Hello,

We sell furniture for small home offices and would like you to design a corner desk cabinet. Most of the day it is a closed sideboard against a wall. For work, a desk comes out of it at right angles to the cabinet, and afterwards it stows away again. We expect to sell 10,000 a year. It is a flat-pack product in the lower middle of the market, so cost counts in every piece. The buyer builds it with hand tools. Two people must be able to carry it upstairs, so please keep it to 42 kg.

Stowed, it may take up 1,200 mm of wall and 500 mm of depth, measured over everything that sticks out. Skirting boards are up to 20 mm thick. In use, the desk should reach at least 800 mm out from the cabinet front, be at least 340 mm deep and leave 700 mm of knee width. Its surface should be at the usual sitting height of 740 mm, within 20 mm.

Inside we need:
- two rows of five A4 lever-arch binders, each 320 high, 290 deep and 80 thick, at 15 kg a row, behind a door
- a computer 420 high, 350 deep and 180 wide, behind a door, with air and cables
- a drawer for A4 paper and small things, 5 kg

The desk must carry 40 kg, stowed, in use and on the way between. One person should move it empty with no more than 30 N at its free end, and it must stay where it is left. It should survive a 100 N push at the free end when it has reached the end of its travel, and a 100 N kick, about 130 mm above the floor, on anything that stands there.

The rooms are dry and heated. Children may pull on open doors, so the cabinet must be fixable to the wall.

Regards

## Design

**Getting 800 mm of desk out of a shallow cabinet**

The desk has to reach 800 mm from a cabinet that may be 500 deep. A sliding desk cannot come out of that depth in one piece. A hinged flap 800 long would hang from 740 and hit the floor. A desktop that lies over the cabinet and turns about a vertical pivot does fit, because its length lies along the wall when stowed.

It cannot hang from the pivot alone. 400 N halfway along an 825 mm overhang is 165 Nm, while the cabinet's own 28 kg or so, acting 195 mm behind its front edge, resists with about 54 Nm. So the free end stands on an end panel with two braked castors, and the panel parks beside the cabinet's left side.

The pivot goes 60 mm from the front and 60 mm from the right end. Equal insets bring the turned desk flush with the cabinet's right side. A pivot in the middle of the 385 mm width would cost 132 mm of reach. With a 945 mm desktop, 945 − 60 − 60 leaves 825 mm in front of the cabinet.

**Height follows from the binders**

Two rows of 320 mm binders set the stack. Each row gets 324, and with a 16 mm shelf between them the bay is 664 high. Add 17 for the glides, two 16 mm boards, a 15 mm gap and a 25 mm desktop, and the surface is at 753. That is inside the height band, but it leaves little for the pivot, which must work within the gap and the top board.

The carcass is 898 wide and 390 deep. The right bay is 475 wide and has the binders, a loose shelf and a 3 mm back in grooves. The left is only 375 wide, to save weight. It has the drawer above a fixed shelf and the computer below, 488 high and open at the back. A small panel closes only the drawer's part.

**Boards**

The boards are 16 mm for carcass and fronts, 25 for desktop and end panel, 12 for the drawer box, 3 for panels. MDF can be rounded by 1 mm and lacquered directly, but in every board it would break the 42 kg limit (see the check below). So the carcass but for its top, the shelves, the fronts and the end panel are melamine-faced particleboard, bought at no more than 650 kg/m³ with its facing. Standard grades suit the dry, heated rooms. Bands of 1 mm ABS, rounded like the MDF, cover the edges that show.

The top and the desktop stay MDF for their stiffness. Particleboard can have half the modulus, and the top has little room to bend above the binders.

The desktop spans about 872 mm from pivot to panel. 400 N in the middle gives 87 Nm, and 385 × 25²/6 = 40,100 mm³, so the stress is 2.2 MPa. The sag is about 3.7 mm at a modulus of 3,000 MPa. A 16 mm desktop would sag about 14.

**A pivot in 15 mm**

A 4 mm steel swivel plate is screwed under the desktop. An M8 bolt from below clamps a 12 mm steel sleeve to it, and the sleeve turns in an acetal bush. The bush stands on the top by a 60 mm rim and fills the other 11 mm of the gap. A 40 mm washer below leaves 1 mm of end play. The top is counterbored 6 mm deep for it, so the bolt head hangs only 2.4 mm into the binder bay.

**Stopping the desk and holding it down**

One peg on the cabinet, 255 mm from the pivot, does three jobs. Its acetal cap is 15 mm above the top and carries the desktop's underside through the swing. A rubber ring round it stops the desk at both ends of 90 degrees. A washer over the ring holds the desk down there.

Two horseshoe pads under the desktop meet the ring, one at each end of travel, and their lips pass under the washer with 2.5 mm of clearance. The pads are PA6-GF30, which takes the adhesive of the felt that the rear pad slides on. The front pad passes 2 mm clear.

At 0.5 m/s the free end brings about 0.96 J (some 7.7 kg of effective mass). The ring can give 3 mm before the washer meets the pad's wall, so the mean force is about 320 N.

**The kick at the end panel**

100 N at 128 mm above the floor acts 600 mm below the desktop: 60 Nm. Cams and dowels locate the panel, but I don't ask them to take this. Two steel angles, 80 wide and 4 thick, take 30 Nm each. That is 141 MPa at the heel, and at most 181 MPa if the full moment reached the first row of countersunk holes. S235 yields at 235. The worst screws see about 300 N each. In the panel's particleboard, 16 mm of thread at some 40 N per mm holds about 640.

**Drawer and doors**

The ball runners lie 4 mm deep in grooves in the drawer sides, which leaves 338 mm of inside width in the 375 bay. The inside is 287 long with 110 of wall above its bottom, and the travel is 225. The inset doors have 3 mm gaps, soft-close cup hinges and a buffered stop on the divider.

**Making 10,000 a year**

The boards are cut to size, the faced ones are edge-banded, and all are bored and grooved on a CNC router. That asks for rectangles, a few drill sizes, blind face bores that leave at least 2.5 mm, and grooves with round ends. The swivel plate, desk angles and door stops are stamped and zinc-plated, each from one thickness. The bush, cap, pads and glides are injection-moulded with draft and fairly even walls. The knobs are turned aluminium. Hinges, runners, castors, cams, dowels, wall bracket and fasteners are bought.

**Order of assembly**

1. Fit the runners, stops and wall bracket to the loose uprights, and the peg and bush to the top.
2. Join the left side, fixed shelf and divider. Set them and the right side on the bottom, which already has its glides.
3. Slide in the backs, lay on the top and turn the cams.
4. Build the desk with its plate, pads, panel, angles and castors. Lower it onto the bush part way round, clear of the peg, and fit sleeve, washer and bolt from inside the bay.
5. Fit drawer, shelf and doors, then fix the bracket to the wall through the open-backed bay.

**Check against the brief**

- Stowed size: met. It is about 984 wide with the castors turned outward and 444 deep from knobs to wall. The swing needs about 58 mm free to the left of the end panel and 25 on the right.
- Skirting of 20 mm: met. The bracket keeps the carcass 30 off the wall. With the desk pushed hard home, the panel still clears the skirting by about 4.5.
- Reach, depth and height: met, at 825, 385 and 753.
- Knee width: met, 704 between the knobs and the desk angles.
- Binders: they fit the unloaded cabinet, with 321.6 under the pivot bolt. With the desk loaded, I estimate that the top bends by up to 2.4 mm. That leaves about 320.1 under the peg's nut and 0.6 of the 3 mm door gap. Creep under a lasting load can use up both, so the bay and the gap above the tall door must grow; the height band has 7 mm left. To be tested.
- Shelf, 15 kg: open. It sags about 1.2 mm at a modulus of 1,500 MPa, but creep can treble that and leave the lower row only about 320.4. The taller bay must allow for it.
- Computer: met for cables and for size, in 375 × 372 × 488. The bracket and door stop are above its 420. Cooling through the open back, with the door shut, is to be tested.
- Drawer: met. A4 lies crosswise, and 5 kg plus some 2 of drawer is within the runners' 15 kg a pair.
- 40 kg on the desk: bending is met, at 2.2 MPa against some 18 for MDF. Stability with the load at an edge or corner is to be tested in all positions.
- 30 N to move it: to be tested. Staying put depends on the castor brakes' grip on the floor, also to be tested.
- 100 N push at the end of travel: to be tested. Through its lever, it puts about 350 N on the stop ring and 250 N on the pivot bush.
- 100 N kick: met by calculation where it meets the end panel square. From the side, towards the stop, it loads the pivot as the push does and also twists the desk: to be tested.
- 42 kg: not yet sure. I calculate about 41.1 and set 41.5 as the goal, but MDF at 800 kg/m³ instead of 750 would make it 42.0, so its density must be capped too. The taller bay and longer desktop that are still needed add up to 0.4. With a left bay as wide as the right and MDF throughout, 0.06 m³ at 750 kg/m³ would be 45 kg, and fittings would bring it to about 47.5. Particleboard in 0.038 m³ of the boards saves 3.8 kg, and 100 mm less of left bay and desktop saves 3.1: 47.5 − 3.8 − 3.1 = 40.6 kg. Edge bands and lacquer add up to 0.5. A complete cabinet is still to be weighed.
- Wall fixing: the bracket is provided, and needed. Its hold against a child's pull on a door must still be worked out and tested. Screws and plugs to suit the wall are not included, and a solid wall needs a drill. Unfixed and empty, with its fronts open, the cabinet can tip with less than 100 N on a door.
- Hand tools: met, with screwdriver, hex key and a hammer for the T-nuts.
- Cost: not costed.

Three habits are asked of the user. The castor brakes must be released before the desk is moved and set again afterwards. The drawer and short door must be shut before the desk swings. Parked castors can swivel only outward, because they sweep 52 mm and stand 34.5 from the cabinet's side. One knocked inward, or turning that way as the desk is pulled out, rubs it. This stays open: the panel must park at least 20 mm farther out, on a longer desktop, because the front castor passes the cabinet's corner at only about 32.

design.py (build123d, millimetres) builds the pieces and their assembly, and ends with product, the parts list, where each made piece names the folder of its shop programs. Its other words: bodies: what moves as one, the first standing still; joins: how the copies of a body hold; joints: a tree, each at 0 in the pose drawn; after: joints that move first; holds_by: the pair that keeps a setting, or hand, or load; stops: copies that meet at the end of a range; order: each copy with the way it comes from, and how far; show: about six seconds of the product at work; carries: the load of its use; yearly: how many are made in a year; spec: the ratings, loads, sizes and flows of such a product; turn: leaves its place by turning. Part 1 of 2:

FILE: design.py
"""Corner desk cabinet: a flat-pack sideboard whose desktop swings out on two castors."""
from build123d import *


BOARD, THICK, THIN, PANEL = 16, 25, 12, 3
EDGE_R = 1
GROOVE_W, GROOVE_DEEP, GROOVE_GRIP = 3.5, 5, 4.5  # the 3 mm panels have 1 mm of play in length and in width

# Carcass: x = 0 in the divider, y = 0 at the front
BAY_W, LEFT_BAY_W, BAY_H, DEPTH = 475, 375, 664, 390  # the left bay is narrower, to save weight
WIDTH = BAY_W + LEFT_BAY_W + 3 * BOARD
SIDE_X, LEFT_X = BAY_W + BOARD, -LEFT_BAY_W - BOARD
MID_X = (LEFT_X + SIDE_X) / 2
LOW_BAY_H = 488
DRAWER_BAY_H = BAY_H - LOW_BAY_H - BOARD
BACK_Y = 368
GLIDE_D, GLIDE_H, GLIDE_INSET = 52, 17, 33
MID_GLIDE_Y = 120  # two more glides carry the divider, the front one set back
FLOOR_Z = GLIDE_H + BOARD
ROOF_Z = FLOOR_Z + BAY_H + BOARD

# System 32 drilling: 5 mm holes, 15 mm cams at 34 from the edge, 8 mm edge bores
GRID, SYSTEM_D = 32, 5
ROWS = (56, 312)
DOWEL_ROWS = (ROWS[0] + GRID, ROWS[1] - GRID)
CAM_D, CAM_REACH, BOLT_BORE = 15, 34, 8
CAM_DEEP = {THIN: 9.5, BOARD: 12.5, THICK: 17}  # by the board's thickness
BOLT_THREAD = 11
DOWEL = {THIN: (6, 25, 8), BOARD: (8, 30, 11), THICK: (8, 30, 11)}  # diameter, length, depth in the face
TIGHT = 0.08  # flutes, ribs and prongs bite some tenths into the board; drawn as plain shanks
GLUE_PLAY = 0.05
SCREW_CLEAR, SCREW_HEAD, HEAD_SUNK = 4.5, 8, 0.5  # 4 mm screws
PILOT_D, PILOT_DEEP = 2.5, 13  # for 3.5 and 4 mm screws
LONG_SCREW_L, LONG_PILOT = 20, 19  # in the thick boards
SHELF_Z, SUPPORT_DEEP = (BAY_H - BOARD) / 2, 8  # two equal rows for A4 lever-arch binders, 320 high
SHELF_Y, SHELF_PLAY = 24, 1.5

# Inset fronts
REVEAL, SETBACK = 3, 2
FRONT_W, LEFT_FRONT_W = BAY_W - 2 * REVEAL, LEFT_BAY_W - 2 * REVEAL
FRONT_BACK = SETBACK + BOARD
KNOB_D, KNOB_FOOT_D, KNOB_L, KNOB_R = 24, 13, 26, 1.5
KNOB_INSET, SHORT_KNOB_DROP = 46, 62  # from a front's edges; lower on the short door
KNOB_THREAD, KNOB_DRILLED = 11, 14  # depths for the standard M4 knob screw
STOP_H, STOP_L, STOP_REACH, STOP_T, STOP_CORNER = 20, 38, 16, 2, 2
STOP_Z = {-1: 467, 1: 610}  # on the divider's left and right face
STOP_HOLES, STOP_HOLE_D = (16, 30), 4
BUFFER_D, BUFFER_H = 8, 2

# The kit's anti-tip bracket, which is screwed to the wall through the open-backed bay
WALL_GAP = 30  # behind the carcass: room for a skirting board and for the desk's overswing
BRACKET_L, BRACKET_FOOT, BRACKET_W, BRACKET_T, BRACKET_Z = 80, 50, 15, 2, 456
BRACKET_HOLES, BRACKET_FOOT_HOLES = (44, 68), (16, 40)  # from the heel

# Cup hinges: 35 mm cup, screws 48 apart, plate screws 32 apart; sizes from the door's turning axis
DOOR_OPEN = 103
AXIS_X, AXIS_Y = 14, 5  # from the side's face and from the carcass front
HINGE_INSET = 84
CUP_D, CUP_DEEP, CUP_SCREWS = 35, 12, 48
DOOR_EDGE, DOOR_INSIDE = REVEAL - AXIS_X, FRONT_BACK - AXIS_Y
CUP_X = DOOR_EDGE + 21.5
CUP_SCREW_X = CUP_X + 6
FITTING_T = 2
LINK_R, LINK_H, LINK_END, LINK_LUG = (19, 22.5), 11, 122, 6

# Drawer on 27 mm ball runners that lie in grooves
DRAWER_OUT, DRAWER_TRAVEL = 200, 225
DRAWER_H, DRAWER_INSIDE_L, DRAWER_SIDE_L = 120, 287, 305
RUNNER_H, RUNNER_L, RUNNER_SUNK, RUNNER_WEB = 27, 300, 4, 1.5
RUNNER_T, RUNNER_PLAY = 10.3, 0.5  # the mounting space of a 10 mm runner; its play in the groove
RUNNER_SET = 3  # behind the drawer front
RUNNER_ROWS = (ROWS[0], ROWS[0] + 4 * GRID, ROWS[0] + 7 * GRID)
SLIDER_HOLES = (25, 72)
SLIDER_SCREWS, SLIDER_THREAD = (37, 37 + 7 * GRID), 4  # M4, from inside the drawer
DRAWER_INSIDE_W = LEFT_BAY_W - 2 * (RUNNER_T - RUNNER_SUNK + THIN)
DRAWER_SIDE_X = (DRAWER_INSIDE_W + THIN) / 2
DRAWER_Z = BAY_H - DRAWER_BAY_H / 2
DRAWER_JOINT_Z, DRAWER_GROOVE_Z = 34, -51

# Desktop and end panel, from the pivot as parked
DESK_L, DESK_W, DESK_SWING = 945, 385, 90
PIVOT_INSET, DESK_GAP = 60, 15
PIVOT_X = MID_X + WIDTH / 2 - PIVOT_INSET
END_ROWS = [DESK_W / 2 + k * GRID for k in (-5, 0, 5)]
END_DOWEL_ROWS = [DESK_W / 2 + k * GRID for k in (-4, 4)]
CASTOR_H, CASTOR_INSET, CASTOR_TRAIL = 64, 53, 19
WHEEL_D, WHEEL_W, CASTOR_W = 50, 12, 42
END_H = ROOF_Z + DESK_GAP - CASTOR_H

# Each castor is riveted to an angle plate, which lies under the panel's edge and is screwed to its inner face
MOUNT_W, MOUNT_H, MOUNT_T = 50, 52, 3
MOUNT_HOLES = [(y, z) for y in (-16, 16) for z in (18, 42)]

# Two steel angles in the corner hold the end panel square against a kick
ANGLE_L, ANGLE_W, ANGLE_T, ANGLE_CORNER, ANGLE_PITCH = 72, 80, 4, 5, 5 * GRID
ANGLE_HOLES = [(x, y) for x in (26, 58) for y in (-24, 24)]  # on each leg, from the heel

# Stop peg on the cabinet: a flat-headed M8 bolt holds a wide washer over a spacer with a rubber ring
PEG_RADIUS = 255  # from the pivot
BOLT_D, BOLT_CLEAR, BOLT_HEAD_D, BOLT_HEAD_H = 8, 8.4, 14, 4.4
SOCKET_AF, SOCKET_DEEP = 5, 2.6
PEG_L, PEG_HEAD_D, PEG_HEAD_H = 25, 20, 2
SPACER_D, SPACER_H = 20, 8
RING_D, RING_H = 32, 7
WASHER_D, WASHER_T = 40, 3
T_NUT_D, T_NUT_L, T_NUT_FLANGE_D, T_NUT_FLANGE_T = 10, 15.5, 22, 1.5

# A plastic cap covers the peg's head, stands on the washer and carries the desktop's underside through the whole swing
CAP_D, CAP_WALL, CAP_PLAY, CAP_R = 38, 1.8, 0.2, 1.5
CAP_Z = SPACER_H + WASHER_T
CAP_H = DESK_GAP - CAP_Z
SPIGOT_BORE, SPIGOT_L = 2, 2.7  # it is pressed into the bolt's socket

# Two horseshoe pads under the desktop; at each end of the swing one meets the ring, with its lip under the washer
PAD_D, PAD_HORN, PAD_SCREW_R = 86, 14, 36
PAD_PLAY, PAD_STROKE, PAD_RAMP = 1, 4, 3  # beside the ring; room for it to give; lead-in over the cabinet's edge
PAD_HOLES = [(-PAD_SCREW_R, 0), (0, PAD_SCREW_R), (PAD_SCREW_R, 0)]

# The rear pad slides on the cabinet on a self-adhesive felt; the front one has none and passes clear above the top
FELT_T, FELT_RADII, FELT_HORN, FELT_CORNER = 2, (17.5, 24.5), 6.5, 2
PAD_H = DESK_GAP - FELT_T

# Pivot: an M8 bolt from below clamps a steel sleeve to the swivel plate, and the sleeve turns in a plastic bush
PLATE_W, PLATE_T, PLATE_R, PLATE_SCREWS = 80, 4, 6, 54
PIVOT_BOLT_L, SLEEVE_D, SLEEVE_L, END_PLAY = 40, 12, 22, 1
BUSH_D, BUSH_SEAT_D, BUSH_BORE, BUSH_FLANGE_D = 17.8, 18, 12.3, 60
BUSH_H = DESK_GAP - PLATE_T
BUSH_SEAT_L = SLEEVE_L - BUSH_H - END_PLAY  # the rest of the top is counterbored for the washer and the bolt's head

# Mouldings
WALL, PAD_WALL, ROOT_R = 2.5, 3.5, 1
WELL_D, WELL_FLOOR = 10.5, 3  # for the glide's screw
DRAFT, SEAT_DRAFT, SHUT_DRAFT = 0.025, 0.01, 0.1  # slopes

UP = (Align.CENTER, Align.CENTER, Align.MIN)
DOWN = (Align.CENTER, Align.CENTER, Align.MAX)
BACKWARD = (Align.CENTER, Align.MIN, Align.CENTER)
FLIP = Rot(180, 0, 0)


# Seats: places on a face, with z pointing out of the wood
def seats(normal, points, x_dir=None):
    return [Plane(p, x_dir=x_dir, z_dir=normal).location for p in points]


def wall_seats(face, points, t=BOARD):
    return seats((face, 0, 0), [(face * t / 2, y, z) for y, z in points], (0, 1, 0))


def square(pitch):
    return [(x * pitch / 2, y * pitch / 2) for x in (-1, 1) for y in (-1, 1)]


def moved(place, spots):
    return [place * s for s in spots]


# Joints: on the mating face, z along the bolt or dowel, x toward the face with the cam
def end_joints(length, face, rows):
    return [s for z, way in ((0, 1), (length, -1))
            for s in seats((0, 0, way), [(0, y, z) for y in rows], (face, 0, 0))]


def desk_joints(rows):
    return seats((0, 0, -1), [(0, y, END_H) for y in rows], (1, 0, 0))


def front_joint(hand, z, x=0):
    return seats((0, 1, 0), [(x, 0, z)], (-hand, 0, 0))


def cam_seats(joints, t=BOARD):
    return [j * Pos(t / 2, 0, CAM_REACH) * Rot(0, 90, 0) for j in joints]


def hinge_heights(bay_h):
    return [HINGE_INSET, bay_h - HINGE_INSET]


def plate_seats(face, bay_h):
    return wall_seats(face, [(ROWS[0], z + s * GRID / 2) for z in hinge_heights(bay_h) for s in (-1, 1)])


def cup_seats(bay_h, x, offsets):
    return seats((0, 1, 0), [(x, DOOR_INSIDE, z - bay_h / 2 + dz) for z in hinge_heights(bay_h) for dz in offsets])


def cup_screw_seats(bay_h):
    return cup_seats(bay_h, CUP_SCREW_X, (-CUP_SCREWS / 2, CUP_SCREWS / 2))


def runner_seats(face):
    return wall_seats(face, [(y, DRAWER_Z) for y in RUNNER_ROWS])


def slider_seats(hand):
    return wall_seats(-hand, [(y, 0) for y in SLIDER_SCREWS], THIN)


def pin_seats(face, steps=(-2, 0, 2)):
    return wall_seats(face, [(y, SHELF_Z + n * GRID) for y in ROWS for n in steps])


def stop_seats(face):
    return wall_seats(face, [(FRONT_BACK + BUFFER_H + y, STOP_Z[face]) for y in STOP_HOLES])


def bracket_seats():
    return wall_seats(-1, [(DEPTH + WALL_GAP - y, BRACKET_Z) for y in BRACKET_HOLES])


def back_joints(x, way):
    return seats((way, 0, 0), [(x, DRAWER_INSIDE_L + THIN / 2, z) for z in (-DRAWER_JOINT_Z, DRAWER_JOINT_Z)])


END_AT = Pos(PIVOT_INSET - DESK_L + THICK / 2, -PIVOT_INSET, -END_H)
GLIDE_SEATS = seats((0, 0, -1), [(x, y, 0) for x in (MID_X - WIDTH / 2 + GLIDE_INSET, 0, MID_X + WIDTH / 2 - GLIDE_INSET)
                                 for y in (GLIDE_INSET if x else MID_GLIDE_Y, DEPTH - GLIDE_INSET)])
SWIVEL_SEATS = seats((0, 0, -1), [(x, y, 0) for x, y in square(PLATE_SCREWS)])
PEG_SEAT = Pos(PIVOT_X - PEG_RADIUS, PIVOT_INSET, BOARD)
PAD_SEATS = [Rot(0, 0, -swing) * Pos(-PEG_RADIUS, 0) * Rot(0, 0, turn) * FLIP * Pos(0, -PAD_PLAY) for swing, turn in ((0, 0), (DESK_SWING, 180))]
PAD_SCREW_SEATS = [pad * Pos(x, y) for pad in PAD_SEATS for x, y in PAD_HOLES]
ANGLE_SEATS = seats((0, 0, -1), [(THICK / 2, (DESK_W + s * ANGLE_PITCH) / 2, END_H) for s in (-1, 1)], (-1, 0, 0))
FLAT_LEG = [Pos(-x, y) for x, y in ANGLE_HOLES]
UPRIGHT_LEG = seats((-1, 0, 0), [(0, y, z) for z, y in ANGLE_HOLES])
UNDER_TOP, ON_PANEL = ([at * s for at in ANGLE_SEATS for s in leg] for leg in (FLAT_LEG, UPRIGHT_LEG))
STEM_SEATS = [Pos(0, y) for y in (CASTOR_INSET, DESK_W - CASTOR_INSET)]
MOUNT_SEATS = [at * s for at in STEM_SEATS for s in wall_seats(1, MOUNT_HOLES, THICK)]
SHORT_KNOB, TALL_KNOB, DRAWER_KNOB = seats((0, 1, 0), [
    (DOOR_EDGE + LEFT_FRONT_W - KNOB_INSET, DOOR_INSIDE, LOW_BAY_H / 2 - REVEAL - SHORT_KNOB_DROP),
    (DOOR_EDGE + FRONT_W - KNOB_INSET, DOOR_INSIDE, REVEAL + KNOB_INSET - BAY_H / 2),
    (0, 0, DRAWER_BAY_H / 2 - REVEAL - KNOB_INSET)])


# Features that the boards share
def bore(spots, d, depth):
    with Locations(*spots):
        Hole(d / 2, depth)


def edge_bores(cams, dowels, t=BOARD):
    d, length, in_face = DOWEL[t]
    if cams:
        bore(cam_seats(cams, t), CAM_D, CAM_DEEP[t])
        bore([j * FLIP for j in cams], BOLT_BORE, CAM_REACH)
    bore([j * FLIP for j in dowels], d, length - in_face + 1)


def face_bores(cams, dowels, t=BOARD):
    d, _, in_face = DOWEL[t]
    if cams:
        bore(cams, SYSTEM_D, BOLT_THREAD + 1)
    bore(dowels, d, in_face)


def groove(start, end, normal, width=GROOVE_W, depth=GROOVE_DEEP):
    start, end = Vector(start), Vector(end)
    with BuildSketch(Plane((start + end) / 2, x_dir=end - start, z_dir=normal)) as s:
        SlotCenterToCenter((end - start).length, width)
    extrude(s.sketch, -depth, mode=Mode.SUBTRACT)


def back_groove(face, start, end=BAY_H):
    groove((face * BOARD / 2, BACK_Y, start), (face * BOARD / 2, BACK_Y, end), (face, 0, 0))


def rims(part, axis):
    """The edges round a board's two faces."""
    return part.edges().filter_by(axis, reverse=True)


def upright(length, face):
    with BuildPart() as p:
        Box(BOARD, DEPTH, length, align=(Align.CENTER, Align.MIN, Align.MIN))
        fillet(p.edges().filter_by(Axis.Z), EDGE_R)
        edge_bores(end_joints(length, face, ROWS), end_joints(length, face, DOWEL_ROWS))
    return p.part


def deck(z, way):
    with BuildPart() as p:
        with Locations((MID_X, 0, 0)):
            Box(WIDTH, DEPTH, BOARD, align=(Align.CENTER, Align.MIN, Align.MIN))
        fillet(rims(p, Axis.Z), EDGE_R)
        face_bores(*[seats((0, 0, way), [(x, y, z) for x in (LEFT_X, 0, SIDE_X) for y in rows]) for rows in (ROWS, DOWEL_ROWS)])
    return p.part


def drawer_bay(face):
    """What the left side and the divider take on their facing sides."""
    face_bores(*[wall_seats(face, [(y, LOW_BAY_H + BOARD / 2) for y in rows]) for rows in (ROWS, DOWEL_ROWS)])
    bore(runner_seats(face), PILOT_D, PILOT_DEEP)
    back_groove(face, LOW_BAY_H + BOARD - GROOVE_DEEP)


# Carcass
def make_bottom():
    with BuildPart() as p:
        add(deck(BOARD, 1))
        groove((0, BACK_Y, BOARD), (SIDE_X, BACK_Y, BOARD), (0, 0, 1))
        bore(GLIDE_SEATS, PILOT_D, PILOT_DEEP)
    return p.part


def make_top():
    with BuildPart() as p:
        add(deck(0, -1))
        groove((LEFT_X, BACK_Y, 0), (SIDE_X, BACK_Y, 0), (0, 0, -1))
        with Locations(Pos(PIVOT_X, PIVOT_INSET) * FLIP):
            CounterBoreHole(BUSH_SEAT_D / 2, WASHER_D / 2 + 1, BOARD - BUSH_SEAT_L)
        bore([PEG_SEAT], T_NUT_D, BOARD)
    return p.part


def make_left_side():
    with BuildPart() as p:
        add(upright(BAY_H, 1))
        drawer_bay(1)
        bore(plate_seats(1, LOW_BAY_H), PILOT_D, PILOT_DEEP)
    return p.part


def make_divider():
    with BuildPart() as p:
        add(upright(BAY_H, 1))
        drawer_bay(-1)
        back_groove(1, 0)
        bore(pin_seats(1), SYSTEM_D, SUPPORT_DEEP)
        bore(stop_seats(-1) + stop_seats(1) + bracket_seats(), PILOT_D, PILOT_DEEP)
    return p.part


def make_right_side():
    with BuildPart() as p:
        add(upright(BAY_H, -1))
        back_groove(-1, 0)
        bore(pin_seats(-1), SYSTEM_D, SUPPORT_DEEP)
        bore(plate_seats(-1, BAY_H), PILOT_D, PILOT_DEEP)
    return p.part


def make_fixed_shelf():
    with BuildPart() as p:
        add(upright(LEFT_BAY_W, -1))  # as deep as the sides
        back_groove(-1, 0, LEFT_BAY_W)
    return p.part


def make_back(bay_w=BAY_W, bay_h=BAY_H):
    with BuildPart() as p:
        Box(bay_w + 2 * GROOVE_GRIP, PANEL, bay_h + 2 * GROOVE_GRIP, align=UP)
    return p.part


def make_upper_back():
    return make_back(LEFT_BAY_W, DRAWER_BAY_H)  # closes the drawer's bay


def make_shelf():
    with BuildPart() as p:
        Box(BAY_W - 2 * SHELF_PLAY, BACK_Y - PANEL - SHELF_Y, BOARD, align=(Align.CENTER, Align.MIN, Align.MIN))
        fillet(p.edges().filter_by(Axis.X), EDGE_R)
        for x in (-1, 1):
            for y in ROWS:  # notches keep the shelf on its pins
                groove((x * BAY_W / 2, y - SHELF_Y, 0), (x * (BAY_W / 2 - SUPPORT_DEEP), y - SHELF_Y, 0), (0, 0, -1), SYSTEM_D + 0.8, SYSTEM_D / 2)
    return p.part


# Doors, about their turning axis
def door(bay_h, width, knob):
    with BuildPart() as p:
        with Locations((DOOR_EDGE, DOOR_INSIDE, 0)):
            Box(width, BOARD, bay_h - 2 * REVEAL, align=(Align.MIN, Align.MAX, Align.CENTER))
        fillet(rims(p, Axis.Y), EDGE_R)
        bore(cup_seats(bay_h, CUP_X, [0]), CUP_D, CUP_DEEP)
        bore(cup_screw_seats(bay_h), PILOT_D, PILOT_DEEP)
        bore([knob], SCREW_CLEAR, BOARD)
    return p.part


def make_short_door():
    return door(LOW_BAY_H, LEFT_FRONT_W, SHORT_KNOB)


def make_tall_door():
    return door(BAY_H, FRONT_W, TALL_KNOB)


# Drawer, from the middle of its front's inner face
def make_drawer_front():
    with BuildPart() as p:
        Box(LEFT_FRONT_W, BOARD, DRAWER_BAY_H - 2 * REVEAL, align=(Align.CENTER, Align.MAX, Align.CENTER))
        fillet(rims(p, Axis.Y), EDGE_R)
        for hand in (-1, 1):
            face_bores(*[front_joint(hand, z, hand * DRAWER_SIDE_X) for z in (DRAWER_JOINT_Z, -DRAWER_JOINT_Z)], THIN)
        groove((-DRAWER_SIDE_X, 0, DRAWER_GROOVE_Z), (DRAWER_SIDE_X, 0, DRAWER_GROOVE_Z), (0, 1, 0))
        bore([DRAWER_KNOB], SCREW_CLEAR, BOARD)
    return p.part


def drawer_side(hand):
    x = hand * THIN / 2
    with BuildPart() as p:
        Box(THIN, DRAWER_SIDE_L, DRAWER_H, align=BACKWARD)
        fillet(p.edges().filter_by(Axis.Y), EDGE_R)
        groove((x, 0, 0), (x, DRAWER_SIDE_L, 0), (hand, 0, 0), RUNNER_H + RUNNER_PLAY, RUNNER_SUNK)
        groove((-x, 0, DRAWER_GROOVE_Z), (-x, DRAWER_SIDE_L, DRAWER_GROOVE_Z), (-hand, 0, 0))
        edge_bores(front_joint(hand, DRAWER_JOINT_Z), front_joint(hand, -DRAWER_JOINT_Z), THIN)
        face_bores([], back_joints(-x, -hand), THIN)
        bore(slider_seats(hand), SCREW_CLEAR, THIN)
    return p.part


def make_left_drawer_side():
    return drawer_side(-1)


def make_right_drawer_side():
    return drawer_side(1)


def make_drawer_back():
    x = DRAWER_INSIDE_W / 2
    with BuildPart() as p:
        with Locations((0, DRAWER_INSIDE_L, 0)):
            Box(DRAWER_INSIDE_W, THIN, DRAWER_H, align=BACKWARD)
        fillet(p.edges().filter_by(Axis.X), EDGE_R)
        groove((-x, DRAWER_INSIDE_L, DRAWER_GROOVE_Z), (x, DRAWER_INSIDE_L, DRAWER_GROOVE_Z), (0, -1, 0))
        edge_bores([], back_joints(-x, 1) + back_joints(x, -1), THIN)
    return p.part


def make_drawer_bottom():
    with BuildPart() as p:
        Box(DRAWER_INSIDE_W + 2 * GROOVE_GRIP, DRAWER_INSIDE_L + 2 * GROOVE_GRIP, PANEL)
    return p.part

# Desk
def make_desktop():
    with BuildPart() as p:
        with Locations((PIVOT_INSET, -PIVOT_INSET, 0)):
            Box(DESK_L, DESK_W, THICK, align=(Align.MAX, Align.MIN, Align.MIN))
        fillet(rims(p, Axis.Z), EDGE_R)
        face_bores(moved(END_AT, desk_joints(END_ROWS)), moved(END_AT, desk_joints(END_DOWEL_ROWS)), THICK)
        with Locations(FLIP):
            CounterBoreHole(T_NUT_D / 2, T_NUT_FLANGE_D / 2 + 0.5, T_NUT_FLANGE_T, LONG_PILOT)
        bore(SWIVEL_SEATS + PAD_SCREW_SEATS + moved(END_AT, UNDER_TOP), PILOT_D, LONG_PILOT)
    return p.part


def make_end_panel():
    with BuildPart() as p:
        Box(THICK, DESK_W, END_H, align=(Align.CENTER, Align.MIN, Align.MIN))
        fillet(rims(p, Axis.X), EDGE_R)
        edge_bores(desk_joints(END_ROWS), desk_joints(END_DOWEL_ROWS), THICK)
        bore(ON_PANEL + MOUNT_SEATS, PILOT_D, LONG_PILOT)
    return p.part


def screw_sinks(spots, t):
    """Countersunk holes through a wall that lies on these seats."""
    with Locations(*[s * Pos(0, 0, t) for s in spots]):
        CounterSinkHole(SCREW_CLEAR / 2, SCREW_HEAD / 2 + HEAD_SUNK, t, 90)

def angle(length, reach, width, t):
    """A bent angle with its heel at the origin: one leg lies along -x, the other stands up."""
    with BuildPart() as p:
        with BuildSketch(Plane.XZ) as s:
            Polygon((-length, 0), (0, 0), (0, reach), (-t, reach), (-t, t), (-length, t), align=None)
            fillet(s.vertices().sort_by_distance((0, 0, 0))[0], 2 * t)
            fillet(s.vertices().sort_by_distance((-t, t, 0))[0], t)
        extrude(amount=width / 2, both=True)
    return p.part


def make_desk_angle():
    with BuildPart() as p:
        add(angle(ANGLE_L, ANGLE_L, ANGLE_W, ANGLE_T))
        chamfer(p.edges().filter_by(Axis.X).group_by(Axis.Z)[-1] + p.edges().filter_by(Axis.Z).group_by(Axis.X)[0], ANGLE_CORNER)
        screw_sinks(FLAT_LEG + UPRIGHT_LEG, ANGLE_T)
    return p.part


# Pivot
def make_swivel_plate():
    with BuildPart() as p:
        with BuildSketch():
            RectangleRounded(PLATE_W, PLATE_W, PLATE_R)
            Circle(BOLT_CLEAR / 2, mode=Mode.SUBTRACT)
        extrude(amount=PLATE_T)
        screw_sinks([Pos(x, y) for x, y in square(PLATE_SCREWS)], PLATE_T)
    return p.part


def revolved(*profile):
    with BuildPart() as p:
        with BuildSketch(Plane.XZ):
            Polygon(*profile, align=None)
        revolve()
    return p.part


def make_pivot_bush():
    """A cap that stands on the top by its rim, with a hub that reaches down into the board."""
    r, inner, rim, hollow, down = BUSH_D / 2, BUSH_BORE / 2, BUSH_FLANGE_D / 2, BUSH_H - WALL, BUSH_SEAT_L - 0.5
    with BuildPart() as p:
        with BuildSketch(Plane.XZ) as s:
            Polygon((inner, 0), (inner + down * SEAT_DRAFT, -down), (r - down * SEAT_DRAFT, -down), (r + hollow * SEAT_DRAFT, hollow),
                    (rim - WALL - hollow * DRAFT, hollow), (rim - WALL, 0), (rim, 0), (rim - BUSH_H * DRAFT, BUSH_H),
                    (inner + BUSH_H * SEAT_DRAFT, BUSH_H), align=None)
            fillet(s.vertices().group_by(Axis.Y)[-2], ROOT_R)
            chamfer(s.vertices().group_by(Axis.Y)[0], 0.8)
        revolve()
    return p.part


# Small made fittings
def make_glide():
    """A shell that is open toward the board, with a screw well in the middle."""
    r, h, well, lean = GLIDE_D / 2, GLIDE_H, WELL_D / 2, GLIDE_H * DRAFT
    with BuildPart() as p:
        with BuildSketch(Plane.XZ) as s:
            Polygon((SCREW_CLEAR / 2, 0), (well + WALL, 0), (well + WALL + lean, h - WALL), (r - WALL - lean, h - WALL),
                    (r - WALL, 0), (r, 0), (r - lean, h), (well + lean, h), (well, WELL_FLOOR), (SCREW_HEAD / 2, WELL_FLOOR),
                    (SCREW_CLEAR / 2, WELL_FLOOR - (SCREW_HEAD - SCREW_CLEAR) / 2), align=None)
            fillet(s.vertices().group_by(Axis.Y)[-1].sort_by(Axis.X)[-1], 2)
            fillet([s.vertices().sort_by_distance((x, y, 0))[0] for x, y in ((well, WELL_FLOOR), (well + WALL, h - WALL), (r - WALL, h - WALL))], ROOT_R)
        revolve()
    return p.part


def make_slide_pad():
    """A horseshoe that is open toward -y: a flange on the desktop, a wall, and a lip toward the cabinet."""
    h, t, lean = PAD_H, PAD_WALL, PAD_H * DRAFT
    r, mouth, room = PAD_D / 2, RING_D / 2 + PAD_PLAY, WASHER_D / 2 + PAD_STROKE
    with BuildPart() as p:
        with BuildSketch(Plane.XZ) as s:
            Polygon((room + lean, 0), (r, 0), (r - t * DRAFT, t), (room + t + lean, t), (room + t, h - PAD_RAMP), (room + t - PAD_RAMP, h),
                    (mouth + t * DRAFT, h), (mouth, h - t), (room, h - t), align=None)
            fillet([s.vertices().sort_by_distance((x, y, 0))[0] for x, y in ((room + t + lean, t), (room, h - t))], t / 2)
            fillet(s.vertices().sort_by_distance((room + lean, 0, 0))[0], 1.5 * t)
        revolve(revolution_arc=180)
        extrude(p.faces().filter_by(Plane.XZ), PAD_HORN, dir=(0, -1, 0))
        with BuildSketch(Plane.YZ):
            tip = (h - PAD_RAMP) * SHUT_DRAFT - PAD_HORN
            Polygon((-PAD_HORN, 0), (tip, h - PAD_RAMP), (tip + 2 * PAD_RAMP, h), (-PAD_HORN, h), align=None)
        extrude(amount=r, both=True, mode=Mode.SUBTRACT)
        screw_sinks([Pos(x, y) for x, y in PAD_HOLES], t)
    return p.part


def make_pad_felt():
    inner, outer = FELT_RADII
    with BuildPart() as p:
        with BuildSketch() as s:
            for r, mode in ((outer, Mode.ADD), (inner, Mode.SUBTRACT)):
                with Locations((0, -r)):
                    SlotCenterToCenter(2 * r, 2 * r, rotation=90, mode=mode)
            split(bisect_by=Plane.XZ.offset(FELT_HORN), keep=Keep.BOTTOM)
            fillet(s.vertices().group_by(Axis.Y)[0], FELT_CORNER)
        extrude(amount=FELT_T)
    return p.part


def make_peg_cap():
    """A disc that stands on its rim and on a rib round the bolt's head, with a hollow spigot in the middle."""
    r, rib, hollow = CAP_D / 2, PEG_HEAD_D / 2 + CAP_PLAY, CAP_H - CAP_WALL
    with BuildPart() as p:
        Cone(r, r - CAP_H * DRAFT, CAP_H, align=UP)
        fillet(p.edges().sort_by(Axis.Z)[-1], CAP_R)
        with BuildSketch():
            Circle(r - CAP_WALL)
            Circle(rib + CAP_WALL, mode=Mode.SUBTRACT)
            Circle(rib)
        extrude(amount=hollow, mode=Mode.SUBTRACT)
        fillet(p.faces().filter_by(Plane.XY).group_by(Axis.Z)[1].edges(), CAP_WALL / 3)
        with BuildSketch(Plane.XY.offset(hollow)):
            Circle((SOCKET_AF + TIGHT) / 2)
            Circle(SPIGOT_BORE / 2, mode=Mode.SUBTRACT)
        extrude(amount=-SPIGOT_L)
    return p.part


def make_knob():
    with BuildPart() as p:
        Cone(KNOB_FOOT_D / 2, KNOB_D / 2, KNOB_L, align=UP)
        fillet(p.edges().sort_by(Axis.Z)[-1], KNOB_R)
        bore([FLIP], 3.3, KNOB_DRILLED)
        bore([FLIP], 4, KNOB_THREAD)
    return p.part


def make_door_stop():
    with BuildPart() as p:
        add(angle(STOP_L, STOP_REACH, STOP_H, STOP_T))
        chamfer(p.edges().filter_by(Axis.X).group_by(Axis.Z)[-1], STOP_CORNER)
        bore([Pos(-y, 0, STOP_T) for y in STOP_HOLES], STOP_HOLE_D, STOP_T)
    return p.part


# Bought units
def sector(radii, start, end, height):
    with BuildPart() as p:
        with BuildSketch(Plane.XZ.rotated((0, 0, start))):
            with Locations((radii[0], 0)):
                Rectangle(radii[1] - radii[0], height, align=(Align.MIN, Align.CENTER))
        revolve(revolution_arc=end - start)
    return p.part


def countersinks(spots):
    with Locations(*spots):
        CounterSinkHole(3.6 / 2, 7 / 2, FITTING_T + 0.1, 90)


def cross_recess(spots, size):
    with Locations(*spots):
        Box(size, size / 4, size / 2, mode=Mode.SUBTRACT)
        Box(size / 4, size, size / 2, mode=Mode.SUBTRACT)


def make_hinge_cup():
    # The four-bar linkage, spring and damper are drawn as one curved link that runs in the arm
    face = Plane((CUP_X, DOOR_INSIDE, 0), x_dir=(1, 0, 0), z_dir=(0, 1, 0))
    with BuildPart() as p:
        with BuildSketch(face):
            Circle(CUP_D / 2 + 1.5)
            with Locations((CUP_D / 2 + 2, 0)):
                RectangleRounded(22, CUP_SCREWS + 14, 4, align=(Align.MAX, Align.CENTER))
        extrude(amount=FITTING_T)
        with Locations(face):
            Cylinder(CUP_D / 2 - 0.1, CUP_DEEP - 0.5, align=DOWN)
            Hole(CUP_D / 2 - 1, CUP_DEEP - 1.5)
        countersinks(seats((0, 1, 0), [(CUP_SCREW_X, DOOR_INSIDE + FITTING_T, s * CUP_SCREWS / 2) for s in (-1, 1)]))
        add(sector(LINK_R, 5, LINK_END, LINK_H))
        add(sector(LINK_R, LINK_END - LINK_LUG, LINK_END, LINK_H + 5))
    return p.part


def make_hinge_arm():
    y, channel = ROWS[0] - AXIS_Y, (LINK_R[0] - 0.1, LINK_R[1] + 0.1)
    with BuildPart() as p:
        with BuildSketch(Plane.YZ.offset(-AXIS_X)):
            with Locations((y, 0)):
                RectangleRounded(16, GRID + 16, 6)
        extrude(amount=FITTING_T)
        with BuildSketch():
            Polygon((-AXIS_X, 32), (-6, 28), (-6, 19), (9, 19), (13, 24), (10, 36), (10, 72), (-AXIS_X, 72), align=None)
        extrude(amount=9, both=True)
        add(sector((17.6, 24), 9, 100, 18))
        add(sector(channel, 0, 135, LINK_H + 0.2), mode=Mode.SUBTRACT)
        add(sector(channel, LINK_END - LINK_LUG - DOOR_OPEN, 135, LINK_H + 5.2), mode=Mode.SUBTRACT)
        countersinks(seats((1, 0, 0), [(FITTING_T - AXIS_X, y, s * GRID / 2) for s in (-1, 1)]))
        with Locations(Pos(-3, 50, -8.4) * Rot(90, 0, 0)):
            Cylinder(4, 32)  # the damper's housing
        adjusters = seats((1, 0, 0), [(11.5, v, 0) for v in (42, 62)])
        with Locations(*adjusters):
            Cylinder(4, 1.5, align=DOWN)
        cross_recess(adjusters, 4)
    return p.part


def channel(half):
    """A runner section, from its upper half, along the runner."""
    with BuildPart() as p:
        with BuildSketch(Plane.XZ):
            Polygon(*half, *[(x, -z) for x, z in reversed(half)], align=None)
        extrude(amount=-RUNNER_L)
    return p.part


def make_runner_rail():
    # The ball rows are drawn as ribs of the fixed rail, and the hold-in detent is left out
    start = FRONT_BACK + RUNNER_SET
    with BuildPart() as p:
        add(channel([(0, 9), (3.1, 9), (3.1, 12.2), (8.4, 12.2), (8.4, 7.5), (FITTING_T, 7.5)]))
        with Locations((0, RUNNER_L - 8 - DRAWER_TRAVEL, 0), (0, RUNNER_L - 3, 0)):
            Box(5.5, 3, 8, align=(Align.MIN, Align.MIN, Align.CENTER))  # end stops
        countersinks(seats((1, 0, 0), [(FITTING_T, y - start, 0) for y in RUNNER_ROWS]))
    return p.part


def make_runner_slider():
    web, top = RUNNER_T - RUNNER_WEB, RUNNER_H / 2
    with BuildPart() as p:
        add(channel([(RUNNER_T, top), (2, top), (2, 11), (3, 11), (3, 12.3), (web, 12.3)]))
        with Locations((web, RUNNER_L - 5, 0)):
            Box(6, 2, 8, align=(Align.MAX, Align.MIN, Align.CENTER))  # stop tab
        with BuildSketch(Plane.YZ.offset(web)):
            with Locations(*[(y - RUNNER_SET, 0) for y in (*SLIDER_HOLES, ROWS[0] - FRONT_BACK + DRAWER_OUT)]):
                Circle(5)  # these let the screwdriver through to the rail
        extrude(amount=RUNNER_WEB, mode=Mode.SUBTRACT)
        with Locations(*seats((-1, 0, 0), [(RUNNER_T, y - RUNNER_SET, 0) for y in SLIDER_SCREWS])):
            Cylinder(3, SLIDER_THREAD, align=UP)  # tapped collars
            Hole(4 / 2, SLIDER_THREAD)
    return p.part


def make_castor_stem():
    face, half = THICK / 2, MOUNT_W / 2
    with BuildPart() as p:
        add(revolved((0, 0), (7, 0), (7, -6), (4, -6), (4, -18), (4.6, -18), (4.6, -20), (0, -20)))
        with BuildSketch():
            Polygon((-7, -4), (face, -half), (face + MOUNT_T, -half), (face + MOUNT_T, half), (face, half), (-7, 4), align=None)
        extrude(amount=-MOUNT_T)
        with Locations((face, 0, 0)):
            Box(MOUNT_T, MOUNT_W, MOUNT_H, align=(Align.MIN, Align.CENTER, Align.MIN))
        screw_sinks(wall_seats(1, MOUNT_HOLES, THICK), MOUNT_T)
    return p.part


def make_castor_hood():
    # The brake's tread lever is drawn as part of the hood, without its tooth and detent
    axle = Plane((CASTOR_TRAIL, 0, WHEEL_D / 2 - CASTOR_H), x_dir=(1, 0, 0), z_dir=(0, -1, 0))
    r, hub = WHEEL_D / 2 + 3.5, CASTOR_W / 2 - WHEEL_W - 0.2
    with BuildPart() as p:
        with BuildSketch(axle):
            Circle(r)
            Circle(r - 2.5, mode=Mode.SUBTRACT)
            Rectangle(2 * r, r, align=(Align.CENTER, Align.MIN), mode=Mode.INTERSECT)
        extrude(amount=CASTOR_W / 2 - 2, both=True)
        with BuildSketch(axle):
            Circle(r - 1)
            Rectangle(2 * r, r, align=(Align.CENTER, Align.MIN), mode=Mode.INTERSECT)
            Circle(9)
            Circle(3.1, mode=Mode.SUBTRACT)
        extrude(amount=hub, both=True)
        with BuildSketch(axle):
            Polygon((15, 22), (19, 19), (21, 22), (29, 22), (32, 24), (30, 26.5), (18, 25.5), align=None)
        extrude(amount=7, both=True)
        with Locations((0, 0, -6)):
            Cylinder(7.5, 23, align=DOWN)
        add(revolved((0, 0), (4.1, 0), (4.1, -17.9), (4.7, -17.9), (4.7, -20.1), (0, -20.1)), mode=Mode.SUBTRACT)
    return p.part


def make_castor_wheels():
    with BuildPart() as p:
        with Locations((0, 0, (CASTOR_W - WHEEL_W) / 2), (0, 0, (WHEEL_W - CASTOR_W) / 2)):
            Cylinder(WHEEL_D / 2, WHEEL_W)
        fillet(p.edges().filter_by(GeomType.CIRCLE), 1.5)
        Cylinder(3, CASTOR_W - WHEEL_W)
    return p.part


def make_cam(t=BOARD):
    """Half a turn brings the thick side of the eccentric hollow behind the bolt's head."""
    with BuildPart() as p:
        Cylinder(CAM_D / 2 - 0.05, CAM_DEEP[t], align=DOWN)
        with Locations((-0.6, 0, 3.4 - t / 2)):
            Cylinder(4.8, t, align=DOWN, mode=Mode.SUBTRACT)
        with Locations((0, -3.3, 2.1 - t / 2)):
            Box(CAM_D, CAM_D, 4.2, align=(Align.CENTER, Align.MIN, Align.MAX), mode=Mode.SUBTRACT)  # slot for the neck
        with Locations((-CAM_D / 2, 0, 2.1 - t / 2)):
            Box(CAM_D, 4.2, t, align=DOWN, mode=Mode.SUBTRACT)  # mouth
        cross_recess([Pos()], 7)
    return p.part


def make_cam_bolt():
    jaw, neck, tip = CAM_REACH - 3.5, CAM_REACH - CAM_D / 2 - 1, -BOLT_THREAD
    return revolved((0, tip), (2.4, tip), (3.15, tip + 1), (3.15, 0), (3.9, 0), (3.9, neck), (2, neck),
                    (2, jaw), (3.25, jaw), (3.25, CAM_REACH), (0, CAM_REACH))


def make_dowel(t, over):
    d, length, in_face = DOWEL[t]
    with BuildPart() as p:
        with Locations((0, 0, -in_face)):
            Cylinder((d + over) / 2, length, align=UP)
        chamfer(p.edges().filter_by(GeomType.CIRCLE), 0.5)
    return p.part


def make_shelf_pin():
    # Its collar lies between the upright and the shelf, which so keeps it in
    with BuildPart() as p:
        Cylinder((SYSTEM_D + TIGHT) / 2, SUPPORT_DEEP, align=DOWN)
        Cylinder(SYSTEM_D / 2, SUPPORT_DEEP, align=UP)
        Cylinder(8 / 2, 0.8, align=UP)
    return p.part


def make_wood_screw(d, length):
    with BuildPart() as p:
        add(revolved((0, -length), (d / 2, 1.2 * d - length), (d / 2, -d / 2), (d, 0), (0, 0)))
        cross_recess([Pos()], d)
    return p.part


def make_pan_screw(d, length, head_d, head_h, point):
    with BuildPart() as p:
        add(revolved((0, -length), (d / 2, point - length), (d / 2, 0), (head_d / 2, 0), (head_d / 2, head_h), (0, head_h)))
        fillet(p.edges().filter_by(GeomType.CIRCLE).sort_by(Axis.Z)[-1], head_h / 2)
        cross_recess([Pos(0, 0, head_h)], d)
    return p.part


def make_socket_screw(length, head_d, head_h):
    r = head_d / 2
    with BuildPart() as p:
        add(revolved((0, -length), (BOLT_D / 2, -length), (BOLT_D / 2, 0), (r, 0), (r, head_h), (0, head_h)))
        fillet(p.edges().filter_by(GeomType.CIRCLE).sort_by(Axis.Z)[-1], head_h - 0.6)
        with BuildSketch(Plane.XY.offset(head_h)):
            RegularPolygon(SOCKET_AF / 2, 6, major_radius=False)
        extrude(amount=-SOCKET_DEEP, mode=Mode.SUBTRACT)
    return p.part


def make_ring(bore_d, d, height):
    return revolved((bore_d / 2, 0), (d / 2, 0), (d / 2, height), (bore_d / 2, height))


def make_t_nut():
    with BuildPart() as p:
        Cylinder(T_NUT_FLANGE_D / 2, T_NUT_FLANGE_T, align=DOWN)
        Cylinder((T_NUT_D + TIGHT) / 2, T_NUT_L, align=UP)
        Hole(BOLT_D / 2)
    return p.part


def make_wall_bracket():
    with BuildPart() as p:
        add(angle(BRACKET_L, BRACKET_FOOT, BRACKET_W, BRACKET_T))
        bore([Pos(-y, 0, BRACKET_T) for y in BRACKET_HOLES] + seats((1, 0, 0), [(0, 0, z) for z in BRACKET_FOOT_HOLES]), SCREW_CLEAR, BRACKET_T)
    return p.part


def make_buffer():
    return revolved((0, 0), (0, -BUFFER_H), (BUFFER_D / 2 - 0.6, -BUFFER_H), (BUFFER_D / 2, 0))


BOTTOM, TOP = Pos(0, 0, GLIDE_H), Pos(0, 0, ROOF_Z - BOARD)
LEFT, DIVIDER, RIGHT = (Pos(x, 0, FLOOR_Z) for x in (LEFT_X, 0, SIDE_X))
FIXED = Pos(BOARD / 2 + LEFT_X, 0, FLOOR_Z + LOW_BAY_H + BOARD / 2) * Rot(0, 90, 0)
PIVOT = Pos(PIVOT_X, PIVOT_INSET, ROOF_Z)
DESK = PIVOT * Pos(0, 0, DESK_GAP) * Rot(0, 0, DESK_SWING)
END = DESK * END_AT
STEMS = moved(END, STEM_SEATS)
HOODS = [s * Rot(0, 0, -DESK_SWING) for s in STEMS]
WHEELS = [h * Pos(CASTOR_TRAIL, 0, WHEEL_D / 2 - CASTOR_H) * Rot(90, 0, 0) for h in HOODS]
DRAWER = Pos(LEFT_X / 2, FRONT_BACK - DRAWER_OUT, FLOOR_Z + DRAWER_Z)
DRAWER_SIDES = {hand: DRAWER * Pos(hand * DRAWER_SIDE_X, 0, 0) for hand in (-1, 1)}
RAILS = [Pos(LEFT_X / 2 + hand * LEFT_BAY_W / 2, FRONT_BACK + RUNNER_SET, FLOOR_Z + DRAWER_Z) * Rot(0, turn, 0) for hand, turn in ((-1, 0), (1, 180))]
SHORT_AXIS = Pos(BOARD / 2 + AXIS_X + LEFT_X, AXIS_Y, FLOOR_Z + LOW_BAY_H / 2)
TALL_AXIS = Pos(SIDE_X - BOARD / 2 - AXIS_X, AXIS_Y, FLOOR_Z + BAY_H / 2) * Rot(0, 180, 0)
OPEN = Rot(0, 0, -DOOR_OPEN)
SHORT, TALL = SHORT_AXIS * OPEN, TALL_AXIS * OPEN
HINGES = [axis * Pos(0, 0, z - h / 2) for axis, h in ((SHORT_AXIS, LOW_BAY_H), (TALL_AXIS, BAY_H)) for z in hinge_heights(h)]
STOPS = [DIVIDER * wall_seats(f, [(FRONT_BACK + BUFFER_H, STOP_Z[f])])[0] * Rot(0, 0, 180) for f in (-1, 1)]

KNOBS = [SHORT * SHORT_KNOB, TALL * TALL_KNOB, DRAWER * DRAWER_KNOB]
GLIDES, PEG = moved(BOTTOM, GLIDE_SEATS), TOP * PEG_SEAT
SLEEVE_END = DESK * FLIP * Pos(0, 0, PLATE_T + SLEEVE_L)
WALLS = [(LEFT, BAY_H, 1), (DIVIDER, BAY_H, 1), (RIGHT, BAY_H, -1), (FIXED, LEFT_BAY_W, -1)]


def board_joints(rows):
    return [at * j for at, length, face in WALLS for j in end_joints(length, face, rows)]


def drawer_joints(z):
    return [at * front_joint(hand, z)[0] for hand, at in DRAWER_SIDES.items()]


def put(piece, spots, lift=0):
    return [s * Pos(0, 0, lift) * piece for s in spots]


CAMS, DRAWER_CAMS = cam_seats(board_joints(ROWS)), cam_seats(drawer_joints(DRAWER_JOINT_Z), THIN)
DESK_CAMS = cam_seats(moved(END, desk_joints(END_ROWS)), THICK)

if __name__ == "__main__":
    screw, long_screw, pan_screw = make_wood_screw(3.5, 15), make_wood_screw(4, LONG_SCREW_L), make_pan_screw(3.5, 13, 6.6, 2.9, 2.8)
    assembly = Compound(children=[
        BOTTOM * make_bottom(),  # Bottom-1
        TOP * make_top(),  # Top-1
        LEFT * make_left_side(),  # Left side-1
        DIVIDER * make_divider(),  # Divider-1
        RIGHT * make_right_side(),  # Right side-1

        FIXED * make_fixed_shelf(),  # Fixed shelf-1
        Pos(SIDE_X / 2, BACK_Y, FLOOR_Z - GROOVE_GRIP) * make_back(),  # Back-1
        Pos(LEFT_X / 2, BACK_Y, FLOOR_Z + LOW_BAY_H + BOARD - GROOVE_GRIP) * make_upper_back(),  # Upper back-1
        Pos(SIDE_X / 2, SHELF_Y, FLOOR_Z + SHELF_Z) * make_shelf(),  # Shelf-1
        SHORT * make_short_door(),  # Short door-1
        TALL * make_tall_door(),  # Tall door-1
        DRAWER * make_drawer_front(),  # Drawer front-1
        DRAWER_SIDES[-1] * make_left_drawer_side(),  # Left drawer side-1
        DRAWER_SIDES[1] * make_right_drawer_side(),  # Right drawer side-1
        DRAWER * make_drawer_back(),  # Drawer back-1
        DRAWER * Pos(0, DRAWER_INSIDE_L / 2, DRAWER_GROOVE_Z - (GROOVE_W - PANEL) / 2) * make_drawer_bottom(),  # Drawer bottom-1
        DESK * make_desktop(),  # Desktop-1
        END * make_end_panel(),  # End panel-1
        *put(make_desk_angle(), moved(END, ANGLE_SEATS)),  # Desk angle
        PIVOT * make_pivot_bush(),  # Pivot bush-1
        DESK * FLIP * make_swivel_plate(),  # Swivel plate-1
        SLEEVE_END * FLIP * make_ring(BOLT_CLEAR, SLEEVE_D, SLEEVE_L),  # Pivot sleeve-1
        SLEEVE_END * Pos(0, 0, WASHER_T) * make_socket_screw(PIVOT_BOLT_L, BOLT_HEAD_D, BOLT_HEAD_H),  # Pivot bolt-1
        *put(make_ring(BOLT_CLEAR, WASHER_D, WASHER_T), [SLEEVE_END, PEG * Pos(0, 0, SPACER_H)]),  # Washer
        *put(make_glide(), GLIDES),  # Glide
        *put(make_slide_pad(), moved(DESK, PAD_SEATS)),  # Slide pad
        DESK * PAD_SEATS[1] * Pos(0, 0, PAD_H) * make_pad_felt(),  # Pad felt-1
        PEG * make_ring(BOLT_CLEAR, SPACER_D, SPACER_H),  # Spacer-1
        PEG * make_ring(SPACER_D, RING_D, RING_H),  # Stop ring-1
        PEG * Pos(0, 0, CAP_Z) * make_socket_screw(PEG_L, PEG_HEAD_D, PEG_HEAD_H),  # Stop peg-1
        PEG * Pos(0, 0, CAP_Z) * make_peg_cap(),  # Peg cap-1
        *put(make_t_nut(), [PEG * Pos(0, 0, -BOARD), DESK * Pos(0, 0, T_NUT_FLANGE_T)]),  # T nut
        DIVIDER * wall_seats(-1, [(DEPTH + WALL_GAP, BRACKET_Z)])[0] * make_wall_bracket(),  # Wall bracket-1
        *put(make_knob(), [k * FLIP for k in KNOBS], BOARD),  # Knob
        *put(make_door_stop(), STOPS),  # Door stop
        *put(make_buffer(), [s * Pos(0, 0, STOP_REACH - BUFFER_D / 2 - 1) * Rot(0, -90, 0) for s in STOPS]),  # Buffer
        *put(make_hinge_arm(), HINGES),  # Hinge arm
        *put(make_hinge_cup(), [h * OPEN for h in HINGES]),  # Hinge cup
        *put(make_runner_rail(), RAILS),  # Runner rail
        *put(make_runner_slider(), moved(Pos(0, -DRAWER_OUT, 0), RAILS)),  # Runner slider
        *put(make_castor_stem(), STEMS),  # Castor stem
        *put(make_castor_hood(), HOODS),  # Castor hood
        *put(make_castor_wheels(), WHEELS),  # Castor wheels
        *put(make_cam(), CAMS),  # Cam
        *put(make_cam(THIN), DRAWER_CAMS),  # Drawer cam
        *put(make_cam_bolt(), board_joints(ROWS) + drawer_joints(DRAWER_JOINT_Z) + moved(END, desk_joints(END_ROWS))),  # Cam bolt
        *put(make_dowel(BOARD, TIGHT), board_joints(DOWEL_ROWS) + moved(END, desk_joints(END_DOWEL_ROWS))),  # Dowel
        *put(make_dowel(THIN, -GLUE_PLAY), drawer_joints(-DRAWER_JOINT_Z) + [DRAWER * j for s in (-1, 1) for j in back_joints(s * DRAWER_INSIDE_W / 2, -s)]),  # Drawer dowel
        *put(make_cam(THICK), DESK_CAMS),  # Desk cam
        *put(make_shelf_pin(), moved(DIVIDER, pin_seats(1, [0])) + moved(RIGHT, pin_seats(-1, [0]))),  # Shelf pin
        *put(screw, moved(SHORT, cup_screw_seats(LOW_BAY_H)) + moved(TALL, cup_screw_seats(BAY_H)), FITTING_T),  # Cup screw
        *put(screw, moved(LEFT, plate_seats(1, LOW_BAY_H)) + moved(RIGHT, plate_seats(-1, BAY_H)), FITTING_T),  # Arm screw
        *put(screw, moved(LEFT, runner_seats(1)) + moved(DIVIDER, runner_seats(-1)), FITTING_T),  # Rail screw
        *put(make_pan_screw(4, 12, 8, 3.1, 0.5), [at * s for hand, at in DRAWER_SIDES.items() for s in slider_seats(hand)]),  # Slider screw
        *put(long_screw, moved(DESK, SWIVEL_SEATS), PLATE_T - HEAD_SUNK),  # Swivel screw
        *put(long_screw, moved(DESK, PAD_SCREW_SEATS), PAD_WALL - HEAD_SUNK),  # Pad screw
        *put(long_screw, moved(END, UNDER_TOP + ON_PANEL), ANGLE_T - HEAD_SUNK),  # Angle screw
        *put(long_screw, moved(END, MOUNT_SEATS), MOUNT_T - HEAD_SUNK),  # Castor screw
        *put(make_wood_screw(4, 15), GLIDES, WELL_FLOOR),  # Glide screw
        *put(pan_screw, moved(DIVIDER, stop_seats(-1) + stop_seats(1)), STOP_T),  # Stop screw
        *put(pan_screw, moved(DIVIDER, bracket_seats()), BRACKET_T),  # Bracket screw
        *put(make_pan_screw(4, 25, 8, 3.1, 0.5), KNOBS),  # Knob screw
    ])


def n(name, *numbers):
    return [f"{name}-{k}" for k in numbers]


def span(name, first, last):
    return n(name, *range(first, last + 1))


def step(copies, side, travel=40):
    return {"put": copies, "from": side, "travel": travel}


def reach_in(copies, side):
    """A fitting that is brought in through the open front."""
    return {"put": copies, "path": [[60 * v for v in side], [0, -DEPTH, 0]]}


def lock(name, places, first, last):
    return [{**step(n(name, k), outward(at), 20), "turn": {"at": at.position, "axis": outward(at), "angle": -180}}
            for k, at in enumerate(places[first - 1:last], first)]


def outward(place, sign=1):
    return list(Plane(place).z_dir * sign)


def made(material, finish, *names):
    return {name: {"folder": name.lower().replace(" ", "_"), "material": material, "finish": finish} for name in names}


def unit(name, finish, material, **more):
    return {"bought": name, "finish": finish, "material": material, **more}


def door_steps(name, k):
    hinges, knob = (2 * k - 1, 2 * k), KNOBS[k - 1]
    return [{"put": [name]}, *[step(n("Hinge cup", h) + n("Hinge arm", h), outward(knob)) for h in hinges],
            step(span("Cup screw", 4 * k - 3, 4 * k), outward(knob)), step(n("Knob", k), outward(knob, -1)), step(n("Knob screw", k), outward(knob))]


PX, NX, PY, NY, PZ, NZ = [1, 0, 0], [-1, 0, 0], [0, 1, 0], [0, -1, 0], [0, 0, 1], [0, 0, -1]
CREAM, GREY, DARK, BLACK = "#e9e0cf paint", "#7d7a7c paint", "#3f3739 paint", "#232325 plastic"
CREAM_FACING, DARK_FACING = "#e9e0cf plastic", "#3f3739 plastic"  # melamine, with ABS edge bands; at most 650 kg/m3 with the board
HINGE = "soft-close concealed hinge, 35 mm cup, inset, with cross plate"
RUNNER = "ball runner 27 x 300 for a groove, tapped M4, with hold-in detent, 15 kg a pair"
CASTOR = "twin-wheel castor 50 mm with brake, on an angle plate for panel edges, 50 kg"
AT_BOTTOM, AT_TOP = (1, 2, 5, 6, 9, 10), (3, 4, 7, 8, 11, 12)
JOINED = [(wall, lid) for wall in ("Left side", "Divider", "Right side") for lid in ("Bottom", "Top")] + [
    ("Fixed shelf", "Left side"), ("Fixed shelf", "Divider"), ("End panel", "Desktop")]
DRAWER_JOINED = [("Left drawer side", "Drawer front"), ("Right drawer side", "Drawer front")] + [
    ("Drawer back", side) for side in ("Left drawer side", "Right drawer side") for _ in range(2)]
SHUT = {"short door": DOOR_OPEN, "drawer": -DRAWER_OUT}
ROLL = round((DESK_L - PIVOT_INSET - THICK / 2) * DESK_SWING / (WHEEL_D / 2))  # degrees that the wheels turn in one swing

product = {
    "name": "Corner desk cabinet with swing-out desktop",
    "yearly": 10000,
    "pieces": {
        **made("particleboard", CREAM_FACING, "Bottom", "Left side", "Divider", "Right side", "Fixed shelf", "Short door", "Tall door",
               "Drawer front", "End panel"),
        **made("particleboard", DARK_FACING, "Shelf"),
        **made("MDF", CREAM, "Top", "Desktop"),
        **made("MDF", DARK, "Back", "Upper back"),
        **made("MDF", GREY, "Left drawer side", "Right drawer side", "Drawer back", "Drawer bottom"),
        **made("mild steel S235", "zinc steel", "Swivel plate", "Desk angle"),
        **made("steel DC01", "zinc steel", "Door stop"),
        **made("acetal (POM)", "white plastic", "Pivot bush", "Peg cap"),
        **made("PA6-GF30", "white plastic", "Slide pad"),
        **made("felt", "white felt", "Pad felt"),
        **made("PP", BLACK, "Glide"),
        **made("aluminium 6061-T6", "#232325 paint", "Knob"),
        "Hinge arm": unit(HINGE, "nickel", "steel", grams=55),
        "Hinge cup": unit(HINGE, "nickel", "steel", grams=30),
        "Runner rail": unit(RUNNER, "zinc steel", "steel", grams=110),
        "Runner slider": unit(RUNNER, "zinc steel", "steel", grams=100, threads=[
            {"male": False, "d": 4, "pitch": 0.7, "from": [RUNNER_T, y - RUNNER_SET, 0], "to": [RUNNER_T - SLIDER_THREAD, y - RUNNER_SET, 0]}
            for y in SLIDER_SCREWS]),
        "Castor stem": unit(CASTOR, "zinc steel", "steel"),
        "Castor hood": unit(CASTOR, BLACK, "PA6"),
        "Castor wheels": unit(CASTOR, BLACK, "PA6"),
        "Cam": unit("connector cam 15 for 16 mm board", "zinc", "zinc"),
        "Drawer cam": unit("connector cam 15 for 12 mm board", "zinc", "zinc"),
